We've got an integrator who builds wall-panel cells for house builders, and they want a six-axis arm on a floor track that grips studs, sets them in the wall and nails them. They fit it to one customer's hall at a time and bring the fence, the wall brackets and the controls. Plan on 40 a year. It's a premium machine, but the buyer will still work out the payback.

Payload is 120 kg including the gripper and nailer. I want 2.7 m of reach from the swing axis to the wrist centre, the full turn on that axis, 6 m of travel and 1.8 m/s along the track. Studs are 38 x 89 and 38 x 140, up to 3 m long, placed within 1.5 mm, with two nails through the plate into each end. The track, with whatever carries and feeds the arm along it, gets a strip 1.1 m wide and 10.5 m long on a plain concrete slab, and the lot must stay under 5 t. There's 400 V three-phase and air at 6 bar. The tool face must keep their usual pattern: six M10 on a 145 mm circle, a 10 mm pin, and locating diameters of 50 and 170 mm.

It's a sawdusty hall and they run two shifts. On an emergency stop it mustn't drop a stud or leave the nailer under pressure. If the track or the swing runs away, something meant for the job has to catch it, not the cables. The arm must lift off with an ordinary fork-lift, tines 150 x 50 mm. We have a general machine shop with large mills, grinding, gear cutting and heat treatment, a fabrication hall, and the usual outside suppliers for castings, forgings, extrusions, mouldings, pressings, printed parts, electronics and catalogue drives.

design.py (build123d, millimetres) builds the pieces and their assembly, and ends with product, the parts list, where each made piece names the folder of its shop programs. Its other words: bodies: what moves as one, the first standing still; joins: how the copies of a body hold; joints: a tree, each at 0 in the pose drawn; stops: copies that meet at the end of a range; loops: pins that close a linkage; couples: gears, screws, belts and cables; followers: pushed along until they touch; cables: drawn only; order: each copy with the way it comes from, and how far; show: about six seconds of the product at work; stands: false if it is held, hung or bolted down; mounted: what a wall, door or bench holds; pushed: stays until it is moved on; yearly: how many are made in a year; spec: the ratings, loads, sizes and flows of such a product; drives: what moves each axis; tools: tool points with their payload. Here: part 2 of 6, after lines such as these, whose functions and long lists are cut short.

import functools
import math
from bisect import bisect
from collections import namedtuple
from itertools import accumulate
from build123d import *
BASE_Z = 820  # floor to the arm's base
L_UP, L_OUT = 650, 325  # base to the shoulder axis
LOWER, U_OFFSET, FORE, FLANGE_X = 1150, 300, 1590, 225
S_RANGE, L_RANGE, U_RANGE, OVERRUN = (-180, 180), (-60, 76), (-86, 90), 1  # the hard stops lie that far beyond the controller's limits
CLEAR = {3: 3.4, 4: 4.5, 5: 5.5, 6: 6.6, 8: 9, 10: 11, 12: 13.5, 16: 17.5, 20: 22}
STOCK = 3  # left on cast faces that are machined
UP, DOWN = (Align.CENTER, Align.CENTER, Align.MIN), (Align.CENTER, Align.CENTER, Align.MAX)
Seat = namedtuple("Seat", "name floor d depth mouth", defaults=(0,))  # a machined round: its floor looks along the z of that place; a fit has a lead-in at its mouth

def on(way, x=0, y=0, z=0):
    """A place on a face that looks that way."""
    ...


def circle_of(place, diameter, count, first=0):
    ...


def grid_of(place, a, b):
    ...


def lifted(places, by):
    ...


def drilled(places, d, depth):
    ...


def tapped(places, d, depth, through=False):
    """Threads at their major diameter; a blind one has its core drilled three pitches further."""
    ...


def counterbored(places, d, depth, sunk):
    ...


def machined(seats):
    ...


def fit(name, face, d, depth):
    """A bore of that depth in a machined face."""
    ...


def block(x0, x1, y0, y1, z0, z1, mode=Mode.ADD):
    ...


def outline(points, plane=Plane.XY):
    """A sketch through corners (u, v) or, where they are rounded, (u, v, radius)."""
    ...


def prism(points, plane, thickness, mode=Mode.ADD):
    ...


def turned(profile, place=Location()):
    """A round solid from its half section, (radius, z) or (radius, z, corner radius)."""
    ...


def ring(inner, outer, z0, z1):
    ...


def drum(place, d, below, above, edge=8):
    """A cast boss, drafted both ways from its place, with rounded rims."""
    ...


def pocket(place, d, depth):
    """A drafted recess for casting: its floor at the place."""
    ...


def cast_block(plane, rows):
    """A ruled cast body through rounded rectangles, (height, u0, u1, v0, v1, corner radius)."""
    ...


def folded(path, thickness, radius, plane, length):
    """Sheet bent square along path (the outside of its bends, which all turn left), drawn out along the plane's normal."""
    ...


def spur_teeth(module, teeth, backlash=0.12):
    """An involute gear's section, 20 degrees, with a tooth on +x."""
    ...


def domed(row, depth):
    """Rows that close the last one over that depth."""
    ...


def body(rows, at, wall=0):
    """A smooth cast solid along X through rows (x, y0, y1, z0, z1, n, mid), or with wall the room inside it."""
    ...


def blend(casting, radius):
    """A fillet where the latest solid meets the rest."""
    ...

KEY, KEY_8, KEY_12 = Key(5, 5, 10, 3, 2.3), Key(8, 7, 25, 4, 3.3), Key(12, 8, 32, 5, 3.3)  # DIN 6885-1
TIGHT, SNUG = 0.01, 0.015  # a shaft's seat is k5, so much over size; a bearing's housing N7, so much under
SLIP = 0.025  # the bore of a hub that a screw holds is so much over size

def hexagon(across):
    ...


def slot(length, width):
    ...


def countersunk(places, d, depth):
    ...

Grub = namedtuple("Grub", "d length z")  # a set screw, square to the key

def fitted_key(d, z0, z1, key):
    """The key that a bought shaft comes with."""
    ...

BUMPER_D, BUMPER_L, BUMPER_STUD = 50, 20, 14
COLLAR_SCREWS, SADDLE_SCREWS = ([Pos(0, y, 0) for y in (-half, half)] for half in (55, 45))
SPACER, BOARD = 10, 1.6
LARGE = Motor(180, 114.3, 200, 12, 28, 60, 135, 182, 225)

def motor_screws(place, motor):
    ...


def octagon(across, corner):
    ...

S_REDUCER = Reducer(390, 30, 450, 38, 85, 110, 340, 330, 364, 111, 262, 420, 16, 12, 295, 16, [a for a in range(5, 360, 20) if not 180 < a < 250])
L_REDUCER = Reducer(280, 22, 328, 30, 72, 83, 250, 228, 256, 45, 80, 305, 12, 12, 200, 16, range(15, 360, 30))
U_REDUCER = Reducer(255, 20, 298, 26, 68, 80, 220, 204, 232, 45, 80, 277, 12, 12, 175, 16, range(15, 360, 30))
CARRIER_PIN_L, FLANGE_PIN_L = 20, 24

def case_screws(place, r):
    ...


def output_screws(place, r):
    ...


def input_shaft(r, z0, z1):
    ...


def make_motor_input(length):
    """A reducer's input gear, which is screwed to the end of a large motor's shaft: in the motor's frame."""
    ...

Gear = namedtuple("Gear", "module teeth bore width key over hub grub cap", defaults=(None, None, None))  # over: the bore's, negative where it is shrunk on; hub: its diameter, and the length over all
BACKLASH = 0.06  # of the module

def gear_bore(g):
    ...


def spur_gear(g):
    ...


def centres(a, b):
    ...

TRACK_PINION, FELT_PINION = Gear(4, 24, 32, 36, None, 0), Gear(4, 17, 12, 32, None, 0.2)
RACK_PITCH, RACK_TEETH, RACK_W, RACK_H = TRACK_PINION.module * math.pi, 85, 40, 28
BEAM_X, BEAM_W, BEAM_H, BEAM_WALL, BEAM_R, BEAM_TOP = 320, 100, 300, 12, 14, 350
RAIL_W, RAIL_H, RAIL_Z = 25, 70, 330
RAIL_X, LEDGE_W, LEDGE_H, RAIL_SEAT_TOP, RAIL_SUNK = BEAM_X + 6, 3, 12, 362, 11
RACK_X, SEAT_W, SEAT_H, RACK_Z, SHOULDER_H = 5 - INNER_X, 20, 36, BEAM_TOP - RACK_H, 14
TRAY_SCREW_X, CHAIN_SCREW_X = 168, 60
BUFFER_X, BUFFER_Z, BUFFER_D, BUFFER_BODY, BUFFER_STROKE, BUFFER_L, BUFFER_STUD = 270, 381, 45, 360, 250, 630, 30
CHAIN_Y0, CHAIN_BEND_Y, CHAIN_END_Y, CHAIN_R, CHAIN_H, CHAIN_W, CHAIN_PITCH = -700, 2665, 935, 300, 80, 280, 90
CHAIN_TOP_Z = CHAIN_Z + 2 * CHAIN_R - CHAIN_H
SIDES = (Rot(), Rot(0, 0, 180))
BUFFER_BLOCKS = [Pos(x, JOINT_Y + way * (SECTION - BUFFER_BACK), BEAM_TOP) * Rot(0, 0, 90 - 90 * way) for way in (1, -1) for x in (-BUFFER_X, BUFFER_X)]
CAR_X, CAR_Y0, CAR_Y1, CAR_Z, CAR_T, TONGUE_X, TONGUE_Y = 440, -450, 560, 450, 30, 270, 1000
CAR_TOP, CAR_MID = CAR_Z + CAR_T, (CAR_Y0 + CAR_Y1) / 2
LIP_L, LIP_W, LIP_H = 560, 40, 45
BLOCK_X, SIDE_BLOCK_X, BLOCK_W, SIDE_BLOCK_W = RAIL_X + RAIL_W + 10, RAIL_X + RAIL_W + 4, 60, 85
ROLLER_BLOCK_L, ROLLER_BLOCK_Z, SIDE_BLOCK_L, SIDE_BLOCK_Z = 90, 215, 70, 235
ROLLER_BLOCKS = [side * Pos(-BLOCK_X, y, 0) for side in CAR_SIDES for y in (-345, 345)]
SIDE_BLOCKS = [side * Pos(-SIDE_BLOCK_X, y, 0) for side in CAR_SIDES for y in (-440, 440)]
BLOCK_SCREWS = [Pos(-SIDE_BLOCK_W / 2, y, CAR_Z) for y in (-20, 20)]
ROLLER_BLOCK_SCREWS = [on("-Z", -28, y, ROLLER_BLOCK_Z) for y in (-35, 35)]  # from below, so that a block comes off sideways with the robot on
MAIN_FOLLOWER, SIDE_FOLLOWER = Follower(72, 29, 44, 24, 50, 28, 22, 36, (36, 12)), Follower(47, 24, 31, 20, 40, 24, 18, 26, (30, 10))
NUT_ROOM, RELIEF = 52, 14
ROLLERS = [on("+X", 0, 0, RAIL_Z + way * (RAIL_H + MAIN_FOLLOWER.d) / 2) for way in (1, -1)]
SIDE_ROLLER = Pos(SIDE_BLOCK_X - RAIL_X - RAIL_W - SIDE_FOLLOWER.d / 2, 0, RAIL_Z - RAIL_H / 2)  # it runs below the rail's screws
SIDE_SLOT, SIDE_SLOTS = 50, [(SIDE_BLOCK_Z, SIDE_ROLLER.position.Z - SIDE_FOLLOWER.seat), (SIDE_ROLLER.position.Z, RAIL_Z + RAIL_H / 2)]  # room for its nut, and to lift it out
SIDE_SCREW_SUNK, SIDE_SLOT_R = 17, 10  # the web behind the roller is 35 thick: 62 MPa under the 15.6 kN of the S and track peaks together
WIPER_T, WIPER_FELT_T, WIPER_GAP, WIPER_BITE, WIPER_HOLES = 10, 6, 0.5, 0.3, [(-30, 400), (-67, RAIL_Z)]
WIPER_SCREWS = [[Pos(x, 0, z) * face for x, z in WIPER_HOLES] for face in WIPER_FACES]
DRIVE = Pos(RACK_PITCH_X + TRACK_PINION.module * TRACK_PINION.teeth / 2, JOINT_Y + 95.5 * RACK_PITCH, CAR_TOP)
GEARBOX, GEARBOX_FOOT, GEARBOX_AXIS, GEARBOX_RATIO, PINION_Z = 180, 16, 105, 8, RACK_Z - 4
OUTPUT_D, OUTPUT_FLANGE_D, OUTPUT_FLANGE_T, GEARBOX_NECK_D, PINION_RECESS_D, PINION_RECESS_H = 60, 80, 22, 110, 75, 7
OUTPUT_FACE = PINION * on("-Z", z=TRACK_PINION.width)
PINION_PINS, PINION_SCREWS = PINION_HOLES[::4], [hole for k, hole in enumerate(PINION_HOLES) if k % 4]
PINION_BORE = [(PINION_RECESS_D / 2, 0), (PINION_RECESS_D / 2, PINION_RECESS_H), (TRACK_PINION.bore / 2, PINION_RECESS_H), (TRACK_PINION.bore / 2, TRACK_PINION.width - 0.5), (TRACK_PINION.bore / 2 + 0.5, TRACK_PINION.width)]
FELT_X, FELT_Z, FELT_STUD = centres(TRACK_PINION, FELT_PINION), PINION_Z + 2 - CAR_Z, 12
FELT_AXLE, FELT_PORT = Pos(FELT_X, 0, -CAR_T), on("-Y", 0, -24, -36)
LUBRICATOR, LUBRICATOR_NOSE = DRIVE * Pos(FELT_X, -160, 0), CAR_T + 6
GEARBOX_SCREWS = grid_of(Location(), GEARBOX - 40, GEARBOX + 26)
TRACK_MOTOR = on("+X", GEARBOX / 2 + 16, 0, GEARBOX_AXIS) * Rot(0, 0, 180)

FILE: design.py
CUP_R, CUP_WALL, CUP_FLOOR, CUP_FLANGE, CUP_Z = 63, 6, 4, 8, 308
CUP_SCREWS = [on("-Z", x, 0, -CAR_T) * Rot(0, 0, a) * Pos(76, 0, 0) for x, a in ((0, -110), (FELT_X, 0), (0, 110))]
BUFFER_SEAT_L, BUFFER_SEATS = 80, [Pos(x, 152, BUFFER_Z) for x in (-BUFFER_X, BUFFER_X)]
BUFFER_MOUTHS = [on("+Y", y=BUFFER_SEAT_L / 2), on("-Y", y=-BUFFER_SEAT_L / 2)]
BUFFERS = [seat * mouth for mouth in BUFFER_MOUTHS for seat in BUFFER_SEATS]
POST_W, POST_T = 300, 8
POST_HOLES = [Pos(x, TONGUE_Y - 108, CAR_TOP) for x in (-110, 0, 110)]
CHAIN_END_HOLES = [Pos(x, CHAIN_END_Y + 22, CHAIN_TOP_Z) for x in (-CHAIN_SCREW_X, CHAIN_SCREW_X)]
ADAPTER_T, RISER_T, RISER_WALL, RISER_LEAN = 40, 30, 12, 19
RISER_Z, RISER_X, RISER_Y = CAR_TOP + ADAPTER_T + RISER_T, 320, 360
RISER_BOLTS = grid_of(Location(), 724, 670) + grid_of(Location(), 540, 804)
RISER_SLANT = (BASE_Z - RISER_T - RISER_Z - RISER_WALL * math.sin(math.radians(RISER_LEAN))) / math.cos(math.radians(RISER_LEAN))
BASE_BOLTS = grid_of(Location(), 480, 430) + grid_of(Location(), 570, 330)  # eight M20
BASE_DOWELS, RISER_DOWELS, DOWEL_D, DOWEL_SUNK = [Pos(-195, 225, 0), Pos(195, -225, 0)], [Pos(x, 0, 0) for x in (-360, 360)], 16, 20
TRAVEL = [BUFFER_BLOCKS[k].position.Y - (BUFFERS[k] * Pos(0, 0, BUFFER_L)).position.Y for k in (2, 0)]


def rectangle(x, y, r):
    return [(-x, -y, r), (x, -y, r), (x, y, r), (-x, y, r)]


def make_carriage_plate():
    with BuildPart() as plate:
        half = [(CAR_X, CAR_Y0, 6), (CAR_X, CAR_Y1, 6), (TONGUE_X, CAR_Y1, 20), (TONGUE_X, TONGUE_Y, 20)]
        prism(half + [(-x, y, r) for x, y, r in half[::-1]], Plane.XY.offset(CAR_Z), CAR_T)
        drilled([DRIVE], GEARBOX_NECK_D + 2, CAR_T)
        drilled(lifted(RISER_DOWELS, CAR_TOP), DOWEL_D, DOWEL_SUNK)
        tapped(lifted([b * s for b in ROLLER_BLOCKS for s in ROLLER_BLOCK_SCREWS], ROLLER_BLOCK_Z - CAR_Z), 12, CAR_T, through=True)
        counterbored(lifted([b * s for b in SIDE_BLOCKS for s in BLOCK_SCREWS], CAR_T), 16, CAR_T, SIDE_SCREW_SUNK)
        tapped([DRIVE * s for s in CUP_SCREWS], 6, 13)
        tapped([DRIVE * FELT_AXLE * on("-Z")], 10, FELT_STUD + 3)
        tapped([LUBRICATOR], 10, CAR_T, through=True)
        tapped(lifted(RISER_BOLTS, CAR_TOP), 20, CAR_T, through=True)
        tapped([DRIVE * s for s in GEARBOX_SCREWS] + POST_HOLES, 12, CAR_T, through=True)
    return plate.part


def make_carriage_lip():
    with BuildPart() as lip:
        block(-LIP_L / 2, LIP_L / 2, 0, LIP_W, -LIP_H, 0)
        tapped([on("-Y", x, 0, z) for x in (-25, 0, 25) for z in (-12, -33)] + [on("-Y", x, 0, -22) for x in (-130, 130)], 6, 12)
    return lip.part


def make_side_lip():
    with BuildPart() as lip:
        prism([(-LIP_L / 2, 0), (LIP_H - LIP_L / 2, -LIP_H), (LIP_L / 2 - LIP_H, -LIP_H), (LIP_L / 2, 0)], Plane.XZ.offset(-LIP_W), LIP_W)
    return lip.part


def make_buffer_seat():
    with BuildPart() as seat:
        block(-35, 35, -BUFFER_SEAT_L / 2, BUFFER_SEAT_L / 2, -23, CAR_Z - BUFFER_Z)
        drilled(BUFFER_MOUTHS[:1], 24, BUFFER_SEAT_L)  # M24 x 2
    return seat.part


def make_roller_block():
    with BuildPart() as holder:
        block(-BLOCK_W, 0, -ROLLER_BLOCK_L / 2, ROLLER_BLOCK_L / 2, ROLLER_BLOCK_Z, CAR_Z)
        block(-BLOCK_W, RELIEF - BLOCK_W, -ROLLER_BLOCK_L / 2, ROLLER_BLOCK_L / 2, RAIL_Z - RELIEF, RAIL_Z + RELIEF, Mode.SUBTRACT)
        drilled(ROLLERS, MAIN_FOLLOWER.collar, BLOCK_W)
        drilled(lifted(ROLLERS, -MAIN_FOLLOWER.seat), NUT_ROOM, BLOCK_W)
        drilled(ROLLER_BLOCK_SCREWS, CLEAR[12], CAR_Z - ROLLER_BLOCK_Z)
    return holder.part


def make_cam_roller(f):
    collar = f.collar / 2 - 0.02
    with BuildPart() as roller:
        add(turned([(0, -f.length), (f.stud / 2, -f.length), (f.stud / 2, -f.collar_length), (collar, -f.collar_length), (collar, 0), (f.face / 2, 0), (f.face / 2, 1), (f.d / 2, 1, 1), (f.d / 2, 1 + f.width, 1), (0, 1 + f.width)]))
        extrude(Pos(0, 0, -f.length) * hexagon(f.stud / 2), 7, mode=Mode.SUBTRACT)
    return roller.part


def roller_window():
    """The room for the side roller, rounded at the web; it runs out past the block."""
    low, high = SIDE_SLOTS[1]
    return outline([(x, z, SIDE_SLOT_R) for x, z in ((-SIDE_SLOT, low), (12, low), (12, high), (-SIDE_SLOT, high))], Plane.XZ.offset(-SIDE_BLOCK_L / 2))


def make_side_roller_block():
    with BuildPart() as holder:
        block(-SIDE_BLOCK_W, 0, -SIDE_BLOCK_L / 2, SIDE_BLOCK_L / 2, SIDE_BLOCK_Z, CAR_Z)
        block(-SIDE_SLOT, 0, -SIDE_BLOCK_L / 2, SIDE_BLOCK_L / 2, *SIDE_SLOTS[0], Mode.SUBTRACT)
        extrude(roller_window(), SIDE_BLOCK_L, dir=(0, -1, 0), mode=Mode.SUBTRACT)
        drilled([SIDE_ROLLER], SIDE_FOLLOWER.collar, SIDE_FOLLOWER.seat)
        tapped(BLOCK_SCREWS, 16, 26)
        tapped(WIPER_SCREWS[0] + WIPER_SCREWS[1], 8, 16)
    return holder.part


def round_the_rail(gap, rim):
    """A C that stands so far off the rail's three running faces, with a rim of that width."""
    side, top, bottom = SIDE_BLOCK_X - RAIL_X - RAIL_W, RAIL_Z + RAIL_H / 2, RAIL_Z - RAIL_H / 2
    tip = side + RAIL_W - LEDGE_W - 1
    edge = lambda out: [(tip, top + out), (side - out, top + out), (side - out, bottom - out), (tip, bottom - out)]
    return edge(gap) + edge(rim)[::-1]


def make_wiper_housing():
    scraper = round_the_rail(WIPER_GAP, 20)
    with BuildPart() as housing:
        prism([*scraper[:5], (-20, scraper[4][1], 6), (-79, 318, 6), (-79, 345, 6), (-44, 412, 6), (0, 412, 6), scraper[-1]], Plane.XZ.offset(-WIPER_T / 2), WIPER_T)
        prism(round_the_rail(0, 12), Plane.XZ.offset(-WIPER_FELT_T / 2), WIPER_FELT_T, Mode.SUBTRACT)
        add(turned([(0, 0), (4, 0), (4, 4), (2.2, 5), (3.2, 9), (2, 11), (0, 11)], Pos(-14, 0, 412)))  # oil nipple
        drilled([on("-Y", x, -WIPER_T / 2, z) for x, z in WIPER_HOLES], CLEAR[8], WIPER_T)
    return housing.part


def make_wiper_felt():
    with BuildPart() as felt:
        prism(round_the_rail(-WIPER_BITE, 12), Plane.XZ.offset(-WIPER_FELT_T / 2), WIPER_FELT_T)
    return felt.part


def make_dowel(d, length, over):
    with BuildPart() as pin:
        r = (d + over) / 2
        add(turned([(0, 0), (r - 1, 0), (r, 1), (r, length - 1), (r - 1, length), (0, length)]))
    return pin.part


def make_rail_oiler():
    """A brass housing whose felt lies against the rail."""
    wheel, back = on("-X", SIDE_BLOCK_X - RAIL_X - RAIL_W - 0.2, -SIDE_BLOCK_L / 2 - 50, RAIL_Z + 8), -SIDE_BLOCK_L / 2 - WIPER_T
    with BuildPart() as oiler:
        add(turned([(0, 0), (33, 0), (33, 16, 3), (25, 16), (25, 12), (10, 12), (10, 20), (0, 20)], wheel))
        block(-42, -2, back - 6, back, RAIL_Z, 412)
        block(-8, -2, back - 20, back, RAIL_Z, RAIL_Z + 20)
        drilled(lifted(WIPER_SCREWS[0][:1], WIPER_T + 6), CLEAR[8], 6)
    return oiler.part


def make_track_gearbox_case():
    half = GEARBOX / 2
    with BuildPart() as case:
        prism(rectangle(half, half + 26, 10), Plane.XY, GEARBOX_FOOT)
        prism(rectangle(half, half, 6), Plane.XY, GEARBOX_AXIS + half)
        Cylinder(GEARBOX_NECK_D / 2, -OUTPUT_FACE.position.Z - 6, align=DOWN)
        prism(octagon(LARGE.side, 11), Plane(TRACK_MOTOR).offset(-16), 16)
        drilled(lifted(GEARBOX_SCREWS, GEARBOX_FOOT), CLEAR[12], GEARBOX_FOOT)
        drilled([on("-X", -half, 0, GEARBOX_AXIS)], 80, 10)
        drilled(grid_of(on("-X", -half, 0, GEARBOX_AXIS), 140, 140) + grid_of(Pos(0, 0, GEARBOX_AXIS + half), 140, 140), 10, 12)  # its spare mounting holes
        drilled([OUTPUT_FACE], OUTPUT_D + 0.1, GEARBOX_AXIS + 60 - OUTPUT_FACE.position.Z)
        drilled([OUTPUT_FACE], OUTPUT_FLANGE_D + 0.1, OUTPUT_FLANGE_T + 0.1)
        drilled([Pos(0, 0, GEARBOX_AXIS - 23.9)], 132, 20.2)
        drilled([TRACK_MOTOR], LARGE.pilot, 5)
        drilled([TRACK_MOTOR], 45, half - 5)
        tapped(motor_screws(TRACK_MOTOR, LARGE), LARGE.screw, 20)
    return case.part


def make_track_gearbox_output():
    r, face, pilot = OUTPUT_D / 2, OUTPUT_FACE.position.Z, TRACK_PINION.bore / 2 - 0.015
    with BuildPart() as shaft:
        add(turned([(0, face - 10), (pilot - 1, face - 10), (pilot, face - 9), (pilot, face), (OUTPUT_FLANGE_D / 2, face), (OUTPUT_FLANGE_D / 2, face + OUTPUT_FLANGE_T), (r, face + OUTPUT_FLANGE_T),
                    (r, GEARBOX_AXIS - 44), (65, GEARBOX_AXIS - 44), (65, GEARBOX_AXIS - 24), (20, GEARBOX_AXIS - 24), (20, GEARBOX_AXIS + 58), (0, GEARBOX_AXIS + 58)]))
        tapped([OUTPUT_FACE * s for s in PINION_SCREWS], 10, 15)
        drilled([OUTPUT_FACE * s for s in PINION_PINS], 10, FLANGE_PIN_L / 2)
    return shaft.part


def make_track_gearbox_input():
    return make_motor_input(84.5)


def make_track_pinion():
    g, top = TRACK_PINION, Pos(0, 0, TRACK_PINION.width)
    with BuildPart() as pinion:
        extrude(spur_teeth(g.module, g.teeth, BACKLASH * g.module), g.width, dir=(0, 0, 1))
        add(turned([(0, 0), *PINION_BORE, (0, g.width)]), mode=Mode.SUBTRACT)
        drilled([top * s for s in PINION_SCREWS], CLEAR[10], g.width)
        drilled([top * s for s in PINION_PINS], 10, FLANGE_PIN_L / 2 + 0.3)
    return pinion.part


def make_felt_pinion():
    g = FELT_PINION
    with BuildPart() as pinion:
        extrude(spur_teeth(g.module, g.teeth, BACKLASH * g.module), g.width, dir=(0, 0, 1))
        drilled([Pos(0, 0, g.width)], gear_bore(g), g.width)
    return pinion.part


def make_felt_axle():
    """It hangs under the carriage; the grease way from its port to the felt is not drawn."""
    r, low, high = FELT_PINION.bore / 2, FELT_Z - 0.2, FELT_Z + FELT_PINION.width + 0.2
    with BuildPart() as axle:
        add(turned([(0, low - 3), (15, low - 3), (15, low), (r, low), (r, high), (15, high), (15, high + 3), (10, high + 3), (10, 0), (5, 0), (5, FELT_STUD), (0, FELT_STUD)]))
        extrude(hexagon(24), -12)
        add(turned(ring(0, 12, -18, 0), FELT_PORT))
    return axle.part


def make_lubricator():
    with BuildPart() as cartridge:
        add(turned([(0, -LUBRICATOR_NOSE), (3.5, -LUBRICATOR_NOSE), (3.5, -12), (5, -12), (5, 0), (9, 0), (9, 10), (34, 26), (34, 105, 6), (0, 105)]))
        extrude(hexagon(19), 8)
    return cartridge.part


def make_pinion_guard():
    """A cup round the drive pinion and the felt pinion, which is open to the rack alone; z = 0 on the carriage."""
    top, low = -CAR_T, CUP_Z - CAR_TOP
    oval = lambda r, z: Pos(FELT_X / 2, 0, z) * slot(FELT_X + 2 * r, 2 * r)
    with BuildPart() as cup:
        extrude(oval(CUP_R, low), top - low)
        extrude(oval(87, top), -CUP_FLANGE)
        extrude(oval(CUP_R - CUP_WALL, low + CUP_FLOOR), top - low, mode=Mode.SUBTRACT)
        block(-CUP_R, RACK_X + RACK_W + 3 - DRIVE.position.X, -CUP_R, CUP_R, low, BEAM_TOP + 5 - CAR_TOP, Mode.SUBTRACT)
        drilled(lifted(CUP_SCREWS, CUP_FLANGE), 11, CUP_FLANGE)
        drilled([FELT_AXLE * on("-Y", 0, -CUP_R, FELT_PORT.position.Z)], 10, CUP_WALL + 1)  # for the grease hose
    return cup.part


def make_carrier_post():
    with BuildPart() as post:
        folded([(TONGUE_Y - 130, CAR_TOP), (TONGUE_Y, CAR_TOP), (TONGUE_Y, CHAIN_TOP_Z), (CHAIN_END_Y - 5, CHAIN_TOP_Z)], POST_T, 12, Plane.YZ.offset(-POST_W / 2), POST_W)
        prism(rectangle(POST_W / 2 - 45, 85, 15), Plane.XZ.offset(-TONGUE_Y).shift_origin((0, TONGUE_Y, (CAR_TOP + CHAIN_TOP_Z) / 2)), POST_T, Mode.SUBTRACT)
        drilled(lifted(POST_HOLES, POST_T), CLEAR[12], POST_T)
        tapped(CHAIN_END_HOLES, 8, POST_T, through=True)
    return post.part


def riser_plate(x, y, thickness, dowels):
    with BuildPart() as plate:
        prism(rectangle(x, y, 12), Plane.XY, thickness)
        drilled([Pos(0, 0, thickness)], 300, thickness)
        drilled(lifted(RISER_BOLTS, thickness), CLEAR[20], thickness)
        drilled([dowel * on("-Z") for dowel in RISER_DOWELS], DOWEL_D, dowels)
    return plate.part


def make_adapter_plate():
    return riser_plate(405, 445, ADAPTER_T, ADAPTER_T)


def make_riser_foot():
    return riser_plate(392, 432, RISER_T, DOWEL_SUNK + 0.3)


def riser_wall(half):
    top = half - RISER_SLANT * math.sin(math.radians(RISER_LEAN))
    with BuildPart() as wall:
        prism([(-half, 0), (half, 0), (top, RISER_SLANT), (-top, RISER_SLANT)], Plane.XY, RISER_WALL)
    return wall.part


def make_riser_side():
    return riser_wall(RISER_Y)


def make_riser_end():
    return riser_wall(RISER_X)


def riser_walls(first, out):
    return [Rot(0, 0, a) * Pos(0, -out, RISER_Z) * Rot(90 - RISER_LEAN, 0, 0) for a in (first, first + 180)]


def make_riser_top():
    x, y, corner = 345, 275, 42
    with BuildPart() as plate:
        prism([(i * u, i * v) for i in (1, -1) for u, v in ((x, corner - y), (x, y - corner), (x - corner, y), (corner - x, y))], Plane.XY, RISER_T)
        drilled([Pos(0, 0, RISER_T)], 300, RISER_T)
        tapped(lifted(BASE_BOLTS, RISER_T), 20, RISER_T, through=True)
        drilled(lifted(BASE_DOWELS, RISER_T), DOWEL_D, DOWEL_SUNK)
    return plate.part


# ======== Base: x to its front, z = 0 on the riser ========
BASE_PLATE, DRUM_D, DRUM_Z, BASE_PARTING = 38, 480, 190, 4
FRONT_X, PANEL_X, COVER_T = 312, -540, 4
S_SEAT = Pos(0, 0, DRUM_Z)
FRONT_COVER, PANEL = on("+X", FRONT_X, 0, 106), on("-X", PANEL_X, 0, 124)
FRONT_SCREWS = grid_of(Location(), 96, 184)
PANEL_SCREWS = grid_of(Location(), 184, 320) + [Pos(x, 0, 0) for x in (-92, 92)]
# No plug fits another's socket. The three rectangular ones are sizes 24B, 16B and 10B of EN 175301-801
Socket = namedtuple("Socket", "place size out cable")  # size: the thread of a round one, the screws' span of a rectangular one
SQUARE_SOCKETS = {"Main motor socket": Socket(Pos(0, -120, COVER_T), 130, 135, 30), "Wrist motor socket": Socket(Pos(0, -68, COVER_T), 103, 135, 22), "Encoder socket": Socket(Pos(0, -16, COVER_T), 83, 135, 18)}
ROUND_SOCKETS = {"Panel socket": Socket(Pos(-50, 33, COVER_T), 36, 65, 16), "Network socket": Socket(Pos(0, 33, COVER_T), 16, 65, 8), "Air bulkhead": Socket(Pos(50, 33, COVER_T), 36, 65, 14)}
SOCKETS, SOCKET_IN = {**SQUARE_SOCKETS, **ROUND_SOCKETS}, 18
TUBE_D, TUBE_SEAL_D, TUBE_SEAL_W = 76, 90, 8
FLOOR_Z, FLOOR_T = 153, 13  # keeps the grease under the S reducer
S_DRAIN = on("-Z", 130, 0, FLOOR_Z - FLOOR_T)  # behind the front cover
# The S axis's hard stop: a dog under the turret pushes a cartridge, a crush tube between two shoes, to either end of an arc channel, which leaves the axis its whole turn.
# There the dog can pass and the shoe cannot. The tube folds at 85 kN over 76, which takes the 6.4 kJ of full speed, reach and load, and is then changed
S_STOP_R, CHANNEL_W, CHANNEL_WALL, DOG_W, DOG_L, DOG_PLAY, KEEPER_T = 274, 71, 15, 30, 60, 4, 6
CRUSH_D, CRUSH_WALL, CRUSH_L, CRUSH_IN, STOP_SHOE_W, STOP_SHOE_T, STOP_SHOE_H, STOP_SHOE_R = 33.7, 2.6, 110, 8, 70, 20, 40, 7  # the tube lies on a chord, so far inside the arc
S_STOP = Pos(0, 0, 246) * Rot(0, 0, 90)  # the channel's floor; y points to its middle
CARTRIDGE, CARTRIDGE_END, CHANNEL_H = Pos(0, S_STOP_R - CRUSH_IN, 0), CRUSH_L / 2 + STOP_SHOE_T, STOP_SHOE_H + 1
STOP_SHOES = [CARTRIDGE * Pos(side * (CRUSH_L + STOP_SHOE_T) / 2, 0, 0) for side in (-1, 1)]
S_STOP_TRAVEL = round(math.degrees(math.asin((CARTRIDGE_END + DOG_L / 2) / S_STOP_R)) + OVERRUN, 1)
# The channel reaches over four of the base's bolts, so it is a piece of its own, which goes on after them: six M12 hold 54 kN on its shelf, and two dowels the rest
CHANNEL_IN, CHANNEL_OUT, CHANNEL_ANGLE, CHANNEL_FLOOR = S_STOP_R - CHANNEL_W / 2 - 10, S_STOP_R + CHANNEL_W / 2 + CHANNEL_WALL, 47, 24
CHANNEL_HOLES = [Rot(0, 0, a) * Pos(0, 290, 0) for a in range(-21, 22, 6)]
CHANNEL_PINS, CHANNEL_SCREWS, CHANNEL_SUNK, SHELF_DOWEL_SUNK = CHANNEL_HOLES[2::3], [hole for k, hole in enumerate(CHANNEL_HOLES) if k % 3 < 2], 13, 24
CHANNEL_PIN_MOUTHS = [pin * on("-Z", z=-CHANNEL_FLOOR) for pin in CHANNEL_PINS]
CHANNEL_CLAMP_HOLES = [Rot(0, 0, way * a) * Pos(0, 302, CHANNEL_H) for way in (-1, 1) for a in (41, 44)]  # for the machining fixture
SHELF, SHELF_X, SHELF_Y, SHELF_T = S_STOP * Pos(0, 0, -CHANNEL_FLOOR), (-326, -248), 125, 34
KEEPER = S_STOP * Pos(0, 0, CHANNEL_H)
KEEPER_SCREWS = [Rot(0, 0, a) * Pos(0, CHANNEL_OUT - 8, 0) for a in range(-42, 43, 28)]
BATTERY_BOARD, BATTERY_SIZE = Pos(0, 92, 0) * Rot(180, 0, 0), (100, 70)
BATTERY_PLUG, CELL_HOLDERS = Pos(0, 26, 9), [(-3, -18), (-3, 3)]
BASE_CLAMP_HOLES = grid_of(Pos(0, 0, BASE_PLATE + 2), 300, 452)  # for the machining fixture
BASE_EARTH = Pos(PANEL_X + 45, 60, 242) * Rot(0, 0, 180)
BASE_SEATS = [Seat("foot", on("-Z"), 850, 10), Seat("reducer face", S_SEAT, DRUM_D + 10, 10), fit("reducer pilot", S_SEAT, S_REDUCER.pilot, S_REDUCER.sunk + 4),
              fit("seal bore", Pos(0, 0, FLOOR_Z), TUBE_SEAL_D, TUBE_SEAL_W),
              *(Seat("spot face", p, 40, 10) for p in lifted(BASE_BOLTS, BASE_PLATE))]


def board_holes(place, size):
    return grid_of(place, size[0] - 10, size[1] - 10)


def sector(inner, outer, angle, corner):
    """Part of a ring, that far to each side of +y, with rounded corners."""
    far = [(way * 2 * outer * math.sin(math.radians(angle)), 2 * outer * math.cos(math.radians(angle))) for way in (1, -1)]
    return ring_within(inner, outer, [(0, 0), *far], corner)


def ring_within(inner, outer, corners, radius):
    with BuildSketch() as sketch:
        with Locations(Rot(0, 0, -90)):
            Circle(outer)
            Circle(inner, mode=Mode.SUBTRACT)
        Polygon(*corners, align=None, mode=Mode.INTERSECT)
        fillet(sketch.vertices(), radius)
    return sketch.sketch


@functools.cache
def base_skin():
    with BuildPart() as skin:
        add(turned([(0, 20), (DRUM_D / 2 + 3, 20), (DRUM_D / 2 - 2, DRUM_Z - 8), (DRUM_D / 2 - 8, DRUM_Z + STOCK), (0, DRUM_Z + STOCK)]))
        add(cast_block(Plane.XY, [(20, 150, FRONT_X, -118, 118, 14), (168, 150, FRONT_X, -114, 114, 14), (178, 150, FRONT_X - 8, -104, 104, 10)]))
        blend(skin, 3)
        add(cast_block(Plane.XY, [(-STOCK, -324, 324, -254, 254, 44), (BASE_PARTING, -325, 325, -255, 255, 45), (BASE_PLATE - 2, -324, 324, -254, 254, 44), (BASE_PLATE + 2, -320, 320, -250, 250, 40)]))
        blend(skin, 6)
        add(cast_block(Plane.XY, [(20, -340, -180, -118, 118, 10), (140, -340, -180, -114, 114, 10), (150, -340, -180, -104, 104, 8)]))
        add(cast_block(Plane.XY, [(BASE_PARTING, PANEL_X, -321, -195, 195, 20), (234, PANEL_X, -327, -189, 189, 20), (242, PANEL_X + 8, -335, -181, 181, 14)]))
        add(cast_block(Plane.XY, [(SHELF.position.Z + z, -338, SHELF_X[1], -SHELF_Y, SHELF_Y, 8) for z in (-SHELF_T, STOCK)]))  # the stop's shelf, on two ribs
        for y in (-92, 92):
            add(cast_block(Plane.XY, [(z, -335, -252, y - 8, y + 8, 4) for z in (140, 195)]))
        for hole in BASE_CLAMP_HOLES:
            add(pocket(on("-Z", hole.position.X, hole.position.Y, 8), 30, 15), mode=Mode.SUBTRACT)
    return skin.part


@functools.cache
def base_room():
    with BuildPart() as room:
        pilot, seal = S_REDUCER.pilot / 2 - STOCK, TUBE_SEAL_D / 2 - STOCK
        add(turned([(0, -40), (198, -40), (200, BASE_PARTING), (199, 25), (220, 50), (218, 115), (200, FLOOR_Z - FLOOR_T), (seal, FLOOR_Z - FLOOR_T), (seal, FLOOR_Z), (pilot, FLOOR_Z, 2),
                    (pilot, DRUM_Z + STOCK), (pilot - 2, DRUM_Z + 45), (0, DRUM_Z + 45)]))
        add(cast_block(Plane.YZ, [(150, -78, 78, 62, 136, 12), (FRONT_X + 25, -78, 78, 62, 136, 12)]))
        add(cast_block(Plane.YZ, [(-400, -95, 95, 42, 130, 15), (-150, -95, 95, 42, 130, 15)]))
        add(cast_block(Plane.YZ, [(PANEL_X + 18, -175, 175, 20, 226, 20), (-343, -175, 175, 20, 226, 20)]))
        add(cast_block(Plane.YZ, [(PANEL_X - 25, -148, 148, 44, 204, 20), (-450, -148, 148, 44, 204, 20)]))
    return room.part


def base_casting():
    return base_skin() - base_room()


def cartridge_way(corner=STOP_SHOE_R - 0.5):
    """Its ends lie flat against the shoes."""
    ends = [Rot(0, 0, -way * S_STOP_TRAVEL) * Pos(way * CARTRIDGE_END, y, 0) for way, y in ((1, 0), (1, 2 * S_STOP_R), (-1, 2 * S_STOP_R), (-1, 0))]
    return ring_within(S_STOP_R - CHANNEL_W / 2, S_STOP_R + CHANNEL_W / 2, [(end.position.X, end.position.Y) for end in ends], corner)


def dog_way():
    return sector(S_STOP_R - DOG_W / 2 - DOG_PLAY, S_STOP_R + DOG_W / 2 + DOG_PLAY, CHANNEL_ANGLE + 3, 11)


def make_base():
    with BuildPart() as base:
        add(base_casting())
        machined(BASE_SEATS)
        drilled(lifted(BASE_BOLTS, BASE_PLATE), CLEAR[20], BASE_PLATE)
        drilled(BASE_CLAMP_HOLES, CLEAR[6], BASE_PLATE)
        tapped(case_screws(S_SEAT, S_REDUCER), S_REDUCER.case_screw, 26)
        tapped([FRONT_COVER * s for s in FRONT_SCREWS] + [PANEL * s for s in PANEL_SCREWS], 6, 10)
        tapped([BASE_EARTH], 8, 16, through=True)
        tapped([S_DRAIN], 10, FLOOR_T, through=True)
        drilled([dowel * on("-Z") for dowel in BASE_DOWELS], DOWEL_D, DOWEL_SUNK + 0.3)
        block(*SHELF_X, -SHELF_Y, SHELF_Y, SHELF.position.Z, SHELF.position.Z + STOCK, Mode.SUBTRACT)
        tapped([SHELF * s for s in CHANNEL_SCREWS], 12, 22)
        drilled([SHELF * s for s in CHANNEL_PINS], DOWEL_D, SHELF_DOWEL_SUNK)
    return base.part


def make_stop_channel():
    with BuildPart() as channel:
        extrude(Pos(0, 0, -CHANNEL_FLOOR) * sector(CHANNEL_IN, CHANNEL_OUT, CHANNEL_ANGLE, 8), CHANNEL_FLOOR + CHANNEL_H, dir=(0, 0, 1))
        for way in (cartridge_way(), dog_way()):
            extrude(way, CHANNEL_H, dir=(0, 0, 1), mode=Mode.SUBTRACT)
        counterbored(CHANNEL_SCREWS, 12, CHANNEL_FLOOR, CHANNEL_SUNK)
        drilled(CHANNEL_PIN_MOUTHS, DOWEL_D, 2 * DOWEL_SUNK - SHELF_DOWEL_SUNK + 0.3)
        drilled(CHANNEL_CLAMP_HOLES, CLEAR[6], CHANNEL_FLOOR + CHANNEL_H)
        tapped(lifted(KEEPER_SCREWS, CHANNEL_H), 6, 12)
    return channel.part


def make_stop_shoe():
    with BuildPart() as shoe:
        prism(rectangle(STOP_SHOE_T / 2, STOP_SHOE_W / 2, STOP_SHOE_R), Plane.XY, STOP_SHOE_H)
    return shoe.part


def make_crush_tube():
    with BuildPart() as tube:
        add(turned(ring(CRUSH_D - 2 * CRUSH_WALL, CRUSH_D, -CRUSH_L / 2, CRUSH_L / 2)))
    return tube.part


def make_stop_keeper():
    """Reaches over the shoes, outside the dog's way."""
    with BuildPart() as keeper:
        extrude(sector(S_STOP_R + DOG_W / 2 + DOG_PLAY, CHANNEL_OUT + 2, CHANNEL_ANGLE - 2, 6), KEEPER_T, dir=(0, 0, 1))
        countersunk(lifted(KEEPER_SCREWS, KEEPER_T), 6, KEEPER_T)
    return keeper.part


def make_front_cover():
    with BuildPart() as cover:
        prism(rectangle(60, 102, 10), Plane.XY, COVER_T)
        drilled(lifted(FRONT_SCREWS, COVER_T), CLEAR[6], COVER_T)
    return cover.part


def socket_screws(place, socket):
    return grid_of(place, socket.size, 32)


def make_connector_panel():
    with BuildPart() as panel:
        prism(rectangle(104, 170, 10), Plane.XY, COVER_T)
        drilled(lifted(PANEL_SCREWS, COVER_T), CLEAR[6], COVER_T)
        for socket in ROUND_SOCKETS.values():
            drilled([socket.place], socket.size, COVER_T)  # pitch 1.5
        for socket in SQUARE_SOCKETS.values():
            prism(rectangle(socket.size / 2 - 9, 17.5, 2), Plane(socket.place).offset(-COVER_T), COVER_T, Mode.SUBTRACT)
            tapped(socket_screws(socket.place, socket), 4, COVER_T, through=True)
        tapped(board_holes(BATTERY_BOARD, BATTERY_SIZE), 3, COVER_T, through=True)
    return panel.part


def make_square_socket(s):
    """With its keyed plug."""
    with BuildPart() as socket:
        prism(rectangle(s.size / 2 + 5, 21.5, 4), Plane.XY, 4)
        prism(rectangle(s.size / 2 - 10, 17, 2), Plane.XY.offset(-SOCKET_IN), SOCKET_IN)
        prism([(5 - s.size / 2, 0), (s.size / 2 - 5, 0), (s.size / 2 - 5, s.out - 30, 14), (5 - s.size / 2, s.out - 30, 14)], Plane.XZ.offset(-21.5), 43)
        Cylinder(s.cable / 2 + 6, s.out, align=UP)
        drilled(socket_screws(Pos(0, 0, 4), s), CLEAR[4], 4)
    return socket.part


def make_panel_socket(s):
    """With its keyed plug."""
    r = s.size / 2
    with BuildPart() as socket:
        add(turned([(0, -SOCKET_IN), (r, -SOCKET_IN), (r, 0), (4 * r / 3, 0), (4 * r / 3, 5), (r + 1, 5), (r + 1, 16), (4 * r / 3, 16), (4 * r / 3, 38), (r + 1, 42), (r - 2, s.out), (0, s.out)]))
    return socket.part


def make_air_bulkhead(s):
    with BuildPart() as bulkhead:
        add(turned([(5, -SOCKET_IN), (s.size / 2, -SOCKET_IN), (s.size / 2, 0), (13, 0), (13, 45), (10, 48), (10, s.out), (5, s.out)]))
        extrude(hexagon(41) - hexagon(20), 10)
    return bulkhead.part


def circuit_board(size, holders=()):
    with BuildPart() as board:
        Box(*size, BOARD, align=UP)
        drilled(board_holes(Pos(0, 0, BOARD), size), 3.2, BOARD)
        for x, y in holders:
            drilled([Pos(x + 23.2 * side, y - 6 * side, BOARD) for side in (-1, 1)], 2.6, BOARD)
    return board.part


def make_battery_board():
    return circuit_board(BATTERY_SIZE, CELL_HOLDERS)


# ======== Turret: x toward the shoulder, z = 0 on the riser ========
TURRET_Z, DECK_Z, DECK_Y, MOTOR_PAD_Z = DRUM_Z + S_REDUCER.height, 355, 265, 368
S_WHEEL, S_PINION, S_GEAR_Z = Gear(3, 78, 110, 28, KEY_12, -0.05), Gear(3, 18, LARGE.shaft, 30, KEY_8, SLIP, (44, 48), Grub(6, 8, 40)), 308
S_MOTOR_ANGLE, TUBE_Z = 215, FLOOR_Z - FLOOR_T - 2
S_MOTOR = Rot(0, 0, S_MOTOR_ANGLE) * Pos(centres(S_WHEEL, S_PINION), 0, MOTOR_PAD_Z)
CHEEK_Y, L_BACK = 115, 52
L_SEAT, L_MOTOR = on("-Y", L_OUT, CHEEK_Y, L_UP), on("+Y", L_OUT, CHEEK_Y + L_BACK, L_UP) * Rot(0, 0, 90)
BALANCER_DOWN, BALANCER_UP, BALANCER_Y, PIN_FACE_Y, PIN_D, PIN_SUNK = 270, 600, -165, -115, 60, 60
PIN_FLOOR, PIN_THREAD = Pos(0, 0, -PIN_SUNK - 1), 26
L_STOP_R, L_STOPS = 225, ((212, 35, 1), (155, -25, -1))  # the shoulder's bumpers on the nose, for each end of its range: angle from upright, y, and the way they look
L_BUMPERS = [Pos(L_OUT, y, L_UP) * Rot(0, angle, 0) * Pos(0, 0, L_STOP_R) * Rot(0, 90 * way, 0) for angle, y, way in L_STOPS]
LOW_PIN = on("-Y", L_OUT, PIN_FACE_Y, L_UP - BALANCER_DOWN)
HARNESS_COLLAR = Rot(0, 0, S_MOTOR_ANGLE) * Pos(0, 0, MOTOR_PAD_Z)
MOTOR_PORTS = [Pos(0, y, 0) for y in (-110, 110)]  # grease goes in at one and comes out at the other
S_PORTS, L_PORTS = ([face * port for port in MOTOR_PORTS] for face in (Rot(0, 0, S_MOTOR_ANGLE) * Pos(0, 0, DECK_Z), L_MOTOR))
FORK_X, FORK_SPAN, FORK_T, FORK_Z = -30, 400, 20, 305
FORKS = [Pos(FORK_X, 0, 0) * side * Pos(0, DECK_Y, 0) for side in SIDES]
FORK_SCREWS = [on("+Y", x, 0, (FORK_Z + DECK_Z) / 2) for x in (-150, -50, 50, 150)]
TURRET_CLAMP_HOLES = [Pos(x, y, DECK_Z) for x, y in ((190, -215), (-240, -200), (-262, 120), (222, -100))]  # for the machining fixture
CABLE_WAY_X, CABLE_WAY_Y, CABLE_WAY_Z = 140, 205, 555  # from the cheek's hollow to the shoulder motor
# The cheek's side outline, from its inner face outward: (y, back, front, bottom, the height of its sloping top at the back, corner radii)
CHEEK_SLOPE = math.tan(math.radians(30))
CHEEK_ROWS = [(CHEEK_Y + 2, -235, 515, 312, 560, (40, 130, 190, 90)), (185, -230, 508, 314, 557, (42, 130, 186, 90)), (240, -208, 478, 338, 540, (50, 130, 165, 85)),
              (280, -168, 395, 382, 520, (45, 120, 135, 70)), (298, -125, 290, 424, 505, (28, 90, 85, 50))]
CHEEK_ROOM = [(CHEEK_Y + 24, -208, 130, 368, 548, (30, 30, 30, 70)), (200, -204, 130, 368, 541, (30, 30, 30, 70)), (245, -176, 118, 376, 520, (30, 30, 30, 60)), (272, -135, 100, 405, 500, (30, 30, 30, 50))]
NOSE_ROWS = [(y, -front, -back, 306, top, n, 380) for y, back, front, top, n in [(PIN_FACE_Y - STOCK, 252, 400, 454, 2.2), (-60, 215, 420, 455, 2.8), (60, 188, 434, 456, 3.4), (170, 188, 442, 462, 3.4), (268, 205, 425, 462, 3)]]
TURRET_SEATS = [
    fit("carrier seat", on("-Z", 0, 0, TURRET_Z - 5), S_REDUCER.face, 5), Seat("motor face", S_MOTOR, 280, 10), Seat("tube face", Pos(0, 0, MOTOR_PAD_Z), 140, 10),
    fit("motor pilot", S_MOTOR, LARGE.pilot, 5), fit("tube bore", Pos(0, 0, MOTOR_PAD_Z), TUBE_D, 30),
    Seat("reducer face", L_SEAT, L_REDUCER.flange + 4, 10), fit("reducer pilot", L_SEAT, L_REDUCER.pilot, L_REDUCER.sunk + 1),
    Seat("pin face", LOW_PIN, 110, 10), fit("pin bore", LOW_PIN, PIN_D, PIN_SUNK + 1),
    Seat("motor face", L_MOTOR, 256, 10), fit("motor pilot", L_MOTOR, LARGE.pilot, 5)]

def cheek(rows, ruled=False):
    sides = [outline([(*corner, r) for corner, r in zip(((back, low), (front, low), (front, high + CHEEK_SLOPE * (front - back)), (back, high)), radii)], Plane.XZ.offset(-y)) for y, back, front, low, high, radii in rows]
    return Solid.make_loft([side.wire() for side in sides], ruled)


@functools.cache
def turret_casting():
    with BuildPart() as turret:
        add(cheek(CHEEK_ROWS))
        add(drum(on("+Y", L_OUT, 130, L_UP), 394, 130 - CHEEK_Y + STOCK, 58, 12))
        add(cast_block(Plane.XY, [(800, 300, 350, 135, 197, 10), (885, 308, 342, 139, 193, 10)]))  # lug for the zeroing gauge
        add(body(NOSE_ROWS[:-1] + domed(NOSE_ROWS[-1], 70), Plane((0, 0, 0), x_dir=(0, 1, 0), z_dir=(0, 0, 1))))
        for bumper in L_BUMPERS:
            add(turned([(0, -55), (32, -55, 8), (29, 0, 3), (0, 0)], bumper))
        add(turned([(0, 0), (154, 0, 14), (160, 40), (176, 150), (0, 150)], L_MOTOR * Pos(0, 0, STOCK)), mode=Mode.SUBTRACT)  # the motor's hood
        add(cast_block(Plane.XY, [(DECK_Z - 8, -172, 172, -172, 172, 171), (900, -175, 175, -175, 175, 174)]), mode=Mode.SUBTRACT)  # room for the carrier's screws
        add(cheek(CHEEK_ROOM, ruled=True), mode=Mode.SUBTRACT)
        prism([(-190, 378, 30), (118, 378, 30), (118, 690, 30), (-190, 512, 40)], Plane.XZ.offset(-CHEEK_Y - 40), 60, Mode.SUBTRACT)  # its mouth
        prism([(90, 372, 20), (480, 372, 60), (480, 500, 20), (400, 450, 60), (240, 455, 100), (175, 505, 60), (90, 508, 8)], Plane.XZ.offset(-205), 205 - CHEEK_Y - 28, Mode.SUBTRACT)  # under the shoulder
        prism([(90, 380, 20), (300, 380, 20), (300, 440, 20), (225, 450, 60), (165, 500, 40), (90, 503, 8)], Plane.XZ.offset(-250), 50, Mode.SUBTRACT)
        add(cast_block(Plane.XY, [(FORK_Z - 5, -279, 234, 6 - DECK_Y, DECK_Y - 6, 74), (FORK_Z, -285, 240, -DECK_Y, DECK_Y, 80), (DECK_Z, -285, 240, -DECK_Y, DECK_Y, 80)]))
        add(turned([(0, 262), (213, 262, 5), (217, 320), (0, 320)]))  # skirt
        add(cast_block(Plane(Rot(0, 0, S_MOTOR_ANGLE)), [(DECK_Z - 5, -52, 240, -94, 94, 50), (MOTOR_PAD_Z + STOCK, -50, 238, -92, 92, 48)]))
        add(turned([(0, 250), (200, 250), (199, TURRET_Z - 5), (126, TURRET_Z - 5), (125, 340, 3), (TUBE_D / 2 - STOCK, 340), (TUBE_D / 2 - STOCK, 390), (0, 390)]), mode=Mode.SUBTRACT)  # gear chamber
        drilled([S_MOTOR * Pos(0, 0, 10)], 68, MOTOR_PAD_Z + 12 - S_GEAR_Z)  # the pinion's pocket keeps a floor, on which the carrier's O-ring seals
        add(cast_block(Plane.XY, [(280, 255, 405, -62, 215, 50), (400, 250, 402, -62, 215, 50), (434, 270, 385, -45, 200, 40)]), mode=Mode.SUBTRACT)  # the nose is hollow
        add(turned([(0, 20), (46, 20), (44, -12, 8), (18, -14), (16, -PIN_THREAD - 14, 5), (0, -PIN_THREAD - 14)], LOW_PIN * PIN_FLOOR))  # boss for the balancer's pin
        add(cast_block(Plane.XY, [(z, 205, front, -DOG_L / 2 - 2, DOG_L / 2 + 2, 8) for z, front in ((298, 325), (350, 412), (372, 412))]))  # a rib across it carries the dog of the S stop
        extrude(Pos(S_STOP_R, 0, S_STOP.position.Z + DOG_PLAY) * Rot(0, 0, 90) * slot(DOG_L, DOG_W), 50)
        add(pocket(L_SEAT * Pos(0, 0, STOCK - L_REDUCER.sunk - 1), L_REDUCER.pilot - 2 * STOCK - 2, 30), mode=Mode.SUBTRACT)
        drilled([L_SEAT], 68, 60)
        drilled([on("-X", CABLE_WAY_X - 70, CABLE_WAY_Y, CABLE_WAY_Z)], 60, 150)
        add(pocket(LOW_PIN * Pos(0, 0, STOCK - PIN_SUNK - 1), PIN_D - 11, PIN_SUNK + 10), mode=Mode.SUBTRACT)
    return turret.part


def make_turret():
    with BuildPart() as turret:
        add(turret_casting())
        machined(TURRET_SEATS)
        drilled(output_screws(Pos(0, 0, DECK_Z), S_REDUCER), CLEAR[S_REDUCER.out_screw], DECK_Z - TURRET_Z)
        drilled(TURRET_CLAMP_HOLES, CLEAR[6], 60)
        tapped(motor_screws(S_MOTOR, LARGE) + motor_screws(L_MOTOR, LARGE), LARGE.screw, 18)
        tapped(S_PORTS, 10, 15, through=True)
        tapped(L_PORTS, 10, L_BACK - L_REDUCER.sunk - 1, through=True)
        tapped([HARNESS_COLLAR * s for s in COLLAR_SCREWS], 6, 11)
        tapped([LOW_PIN * PIN_FLOOR], 12, PIN_THREAD)
        tapped(L_BUMPERS, 10, BUMPER_STUD + 3)
        tapped(case_screws(L_SEAT, L_REDUCER), L_REDUCER.case_screw, 24)
        tapped([fork * s for fork in FORKS for s in FORK_SCREWS], 16, 28)
    return turret.part


def make_s_reducer_input():
    """The hollow centre gear."""
    low = S_GEAR_Z - DRUM_Z
    with BuildPart() as gear:
        input_shaft(S_REDUCER, -10, low)
        add(turned(ring(0, S_WHEEL.bore + TIGHT, low, low + S_WHEEL.width)))
        fitted_key(S_WHEEL.bore, low, low + S_WHEEL.width - 2, S_WHEEL.key)
        drilled([Pos(0, 0, 200)], TUBE_D + 8, 250)
        drilled([Pos(0, 0, low + S_WHEEL.width)], TUBE_SEAL_D, TUBE_SEAL_W + 2)
    return gear.part


def make_l_reducer_input():
    return make_motor_input(L_BACK + L_REDUCER.height - 4)


def make_u_reducer_input():
    return make_motor_input(U_BACK + U_REDUCER.height - 4)


def make_s_wheel():
    return spur_gear(S_WHEEL)


def make_s_pinion():
    return spur_gear(S_PINION)


TUBE_BORE, TUBE_TRACK, TUBE_SEAT, TUBE_SEAT_Z = TUBE_D - 10, TUBE_D / 2 - 0.5, TUBE_D / 2 + 0.04, 338
TUBE_PROFILE = [(TUBE_BORE / 2, TUBE_Z - 4), (TUBE_TRACK - 2.5, TUBE_Z - 4), (TUBE_TRACK, TUBE_Z + 5), (TUBE_TRACK, TUBE_SEAT_Z - 1), (TUBE_SEAT, TUBE_SEAT_Z), (TUBE_SEAT, MOTOR_PAD_Z), (40, MOTOR_PAD_Z), (40, MOTOR_PAD_Z + 4),
                (TUBE_BORE / 2, MOTOR_PAD_Z + 4)]


def make_cable_tube():
    """A seal in the centre gear and one in the base's floor run on it, and keep the grease out of the cable way.
    Their tracks are hardened and plunge-ground, and a cone of 15 degrees from 70 across opens their lips (DIN 3760)."""
    with BuildPart() as tube:
        add(turned(TUBE_PROFILE))
    return tube.part


def make_fork_bar():
    with BuildPart() as bar:
        block(-FORK_SPAN / 2 - 25, FORK_SPAN / 2 + 25, 0, FORK_T, FORK_Z, DECK_Z)
        drilled(lifted(FORK_SCREWS, FORK_T), CLEAR[16], FORK_T)
    return bar.part


def make_fork_eye():
    """A pocket for a fork-lift's tine, with a lifting arch."""
    plane = Plane.YZ.offset(-FORK_T / 2)
    with BuildPart() as eye:
        prism([(FORK_T, FORK_Z), (90, FORK_Z, 30), (255, 362, 30), (298, 398, 20), (298, 500, 20), (232, 612, 32), (162, 514), (84, 514, 24), (84, 384, 10), (FORK_T, DECK_Z)], plane, FORK_T)
        prism([(100, 414, 12), (282, 414, 12), (282, 498, 12), (100, 498, 12)], plane, FORK_T, Mode.SUBTRACT)
        prism([(182, 514), (268, 514), (230, 580, 16)], plane, FORK_T, Mode.SUBTRACT)
        drilled([on("+X", FORK_T / 2, 105, 345)], 34, FORK_T)
    return eye.part


def make_fork_tie():
    with BuildPart() as tie:
        block(FORK_T / 2 - FORK_SPAN / 2, FORK_SPAN / 2 - FORK_T / 2, 110, 275, 390, 400)
    return tie.part


# ======== Lower arm: z from the shoulder to the elbow, y along their axes ========
ARM_PARTING, HUB_D, ELBOW_HUB_D, CUP_Y = -42, 376, 304, 108
CASING_Y, U_BACK, U_WALL = 45, 95, 28
L_FACE_Y, U_FACE_Y = CHEEK_Y - L_REDUCER.height, CASING_Y - U_REDUCER.height
L_WEB, U_WEB = on("-Y", 0, L_FACE_Y - 30, 0), on("-Y", 0, U_FACE_Y - 30, LOWER)
L_COVER, U_COVER, L_COVER_D, U_COVER_D = on("-Y", 0, -60, 0), on("-Y", 0, -135, LOWER), 350, 282
HIGH_PIN = on("-Y", 0, PIN_FACE_Y, BALANCER_UP)
U_STOP_R, U_STOP_Y, U_LUG = 195, 14, 25  # the elbow's bumpers sit on both sides of a lug
U_BUMPERS = [on(way, side * U_LUG, U_STOP_Y, LOWER - U_STOP_R) for way, side in (("+X", 1), ("-X", -1))]
ARM_BOSSES = grid_of(on("+Y", -48, 94, 465), 44, 56)  # for a user's fittings
ARM_CLAMP_HOLES = [on("+Y", x, 110, z) for x in (-55, 55) for z in (400, 960)]  # for the machining fixture
ALONG_ARM = Plane((0, 0, 0), x_dir=(0, 0, 1), z_dir=(0, 1, 0))
ARM_ROWS = [(z, back, front, right, left, 6, ARM_PARTING) for z, back, front, right, left in [
    (20, -165, 172, -56, 102), (150, -142, 152, -55, 98), (270, -120, 124, -54, 92), (450, -108, 112, -54, 88), (620, -106, 110, -58, 86),
    (760, -106, 110, -82, 60), (890, -114, 116, -118, -8), (1000, -128, 128, -128, -30), (1130, -138, 138, -130, -33)]]
HARNESS_IN_Z, HARNESS_OUT_Z = 300, 700
ARM_SADDLE = Pos(0, 105, COVER_T) * Rot(0, 0, 90)  # on the shoulder cover
ARM_SEATS = [
    Seat("cup rim", on("+Y", 0, CUP_Y, 0), HUB_D + 10, 10), Seat("cup", on("+Y", 0, 66, 0), L_REDUCER.flange + 8, 60), fit("carrier seat", on("+Y", 0, L_FACE_Y + 6, 0), L_REDUCER.face, 6),
    Seat("elbow face", on("+Y", 0, U_FACE_Y + 6, LOWER), ELBOW_HUB_D + 4, 10), fit("carrier seat", on("+Y", 0, U_FACE_Y + 6, LOWER), U_REDUCER.face, 6),
    Seat("screw face", L_WEB, L_REDUCER.out_circle + 36, 10), Seat("cover face", L_COVER, HUB_D + 4, 10), Seat("screw face", U_WEB, U_REDUCER.out_circle + 36, 10), Seat("cover face", U_COVER, ELBOW_HUB_D + 4, 10),
    Seat("pin face", HIGH_PIN, 110, 10), fit("pin bore", HIGH_PIN, PIN_D, PIN_SUNK + 1)]


def cover_screws(place, d):
    return circle_of(place, d - 20, 6)


@functools.cache
def arm_skin():
    with BuildPart() as skin:
        add(body(ARM_ROWS, ALONG_ARM))
        add(drum(on("+Y", 0, ARM_PARTING, 0), HUB_D, 21, CUP_Y + STOCK - ARM_PARTING))
        blend(skin, 8)
        add(drum(on("+Y", 0, ARM_PARTING, LOWER), ELBOW_HUB_D, 96, 16))
        blend(skin, 8)
        add(drum(on("+Y", 0, ARM_PARTING, BALANCER_UP), 100, ARM_PARTING - PIN_FACE_Y + STOCK, 20))
        blend(skin, 12)
        add(cast_block(Plane.XZ, [(-ARM_PARTING, -150, -100, 215, 275, 12), (-92, -145, -100, 220, 270, 12)]))  # lug for the zeroing gauge
        for (angle, y, way), limit in zip(L_STOPS, L_RANGE):  # the shoulder's stop lugs
            rows = [(r, *sorted((way * BUMPER_L, way * (BUMPER_L + thick))), y - 25, y + 25, 4) for r, thick in ((165, 66), (L_STOP_R + 25, 30))]
            add(cast_block(Plane(Rot(0, angle - limit + way * OVERRUN, 0)), rows))
        add(cast_block(Plane.XZ, [(-y, -U_LUG, U_LUG, LOWER - U_STOP_R - back, LOWER - U_STOP_R + 30, 4) for y, back in ((-34, 60), (U_STOP_Y + 28, 30))]))
        for boss in ARM_BOSSES:
            add(turned([(0, -14), (14, -14), (12, 0, 2), (0, 0)], boss))
        add(pocket(on("+Y", 0, 66 + STOCK, 0), L_REDUCER.flange, 60), mode=Mode.SUBTRACT)
        add(pocket(on("+Y", 0, L_FACE_Y + 6, 0), L_REDUCER.pilot + 12, 40), mode=Mode.SUBTRACT)
        add(pocket(L_WEB * Pos(0, 0, STOCK), L_COVER_D - 50, 70), mode=Mode.SUBTRACT)
        add(pocket(U_WEB * Pos(0, 0, STOCK), U_COVER_D - 46, 80), mode=Mode.SUBTRACT)
        add(pocket(HIGH_PIN * Pos(0, 0, STOCK - PIN_SUNK - 1), PIN_D - 11, PIN_SUNK + 10), mode=Mode.SUBTRACT)
    return skin.part


@functools.cache
def arm_room():
    rows = [(90, -152, 162, -55, 100, 6, ARM_PARTING), *ARM_ROWS[1:-1], (1070, -134, 134, -129, -32, 6, ARM_PARTING)]
    with BuildPart() as room:
        add(body([(*r[:6], (r[3] + r[4]) / 2) for r in rows], ALONG_ARM, wall=13))
        for z, d in ((0, HUB_D - 4), (LOWER, ELBOW_HUB_D - 14)):
            drilled([on("+Y", 0, 200, z)], d, 400)
        drilled([on("+Y", 0, -15, BALANCER_UP)], 100, 100)
        add(drum(on("+Y", 0, ARM_PARTING, HARNESS_IN_Z), 90, 55, 40))  # the harness's windows carry the core
        add(cast_block(Plane.XZ, [(0, -48, 48, HARNESS_OUT_Z - 55, HARNESS_OUT_Z + 65, 46), (-130, -44, 44, HARNESS_OUT_Z - 51, HARNESS_OUT_Z + 61, 42)]))
    return room.part


def arm_casting():
    return arm_skin() - arm_room()


def make_lower_arm():
    with BuildPart() as arm:
        add(arm_casting())
        machined(ARM_SEATS)
        for web, reducer, cover, d in ((L_WEB, L_REDUCER, L_COVER, L_COVER_D), (U_WEB, U_REDUCER, U_COVER, U_COVER_D)):
            drilled(output_screws(web, reducer), CLEAR[reducer.out_screw], 30)
            tapped(cover_screws(cover, d), 6, 12)
        tapped([HIGH_PIN * PIN_FLOOR], 12, PIN_THREAD)
        tapped(U_BUMPERS, 10, BUMPER_STUD + 3)
        tapped(ARM_BOSSES, 6, 9)
        drilled(ARM_CLAMP_HOLES, CLEAR[6], 260)
    return arm.part


def hub_cover(d):
    with BuildPart() as cover:
        Cylinder(d / 2, COVER_T, align=UP)
        drilled(cover_screws(Pos(0, 0, COVER_T), d), CLEAR[6], COVER_T)
    return cover.part


def make_shoulder_cover():
    with BuildPart() as cover:
        add(hub_cover(L_COVER_D))
        tapped([ARM_SADDLE * s for s in SADDLE_SCREWS], 4, COVER_T, through=True)
    return cover.part


def make_elbow_cover():
    return hub_cover(U_COVER_D)


# ---- Gas balancer, 25 kN drawn out and 30 kN pushed in: z from its lower eye to its upper. A screw through each pin draws its collar to the casting ----
EYE_D, EYE_W, EYE_BORE, PIN_COLLAR = 84, 40, 45, 72
EYE_OUT = PIN_FACE_Y - BALANCER_Y
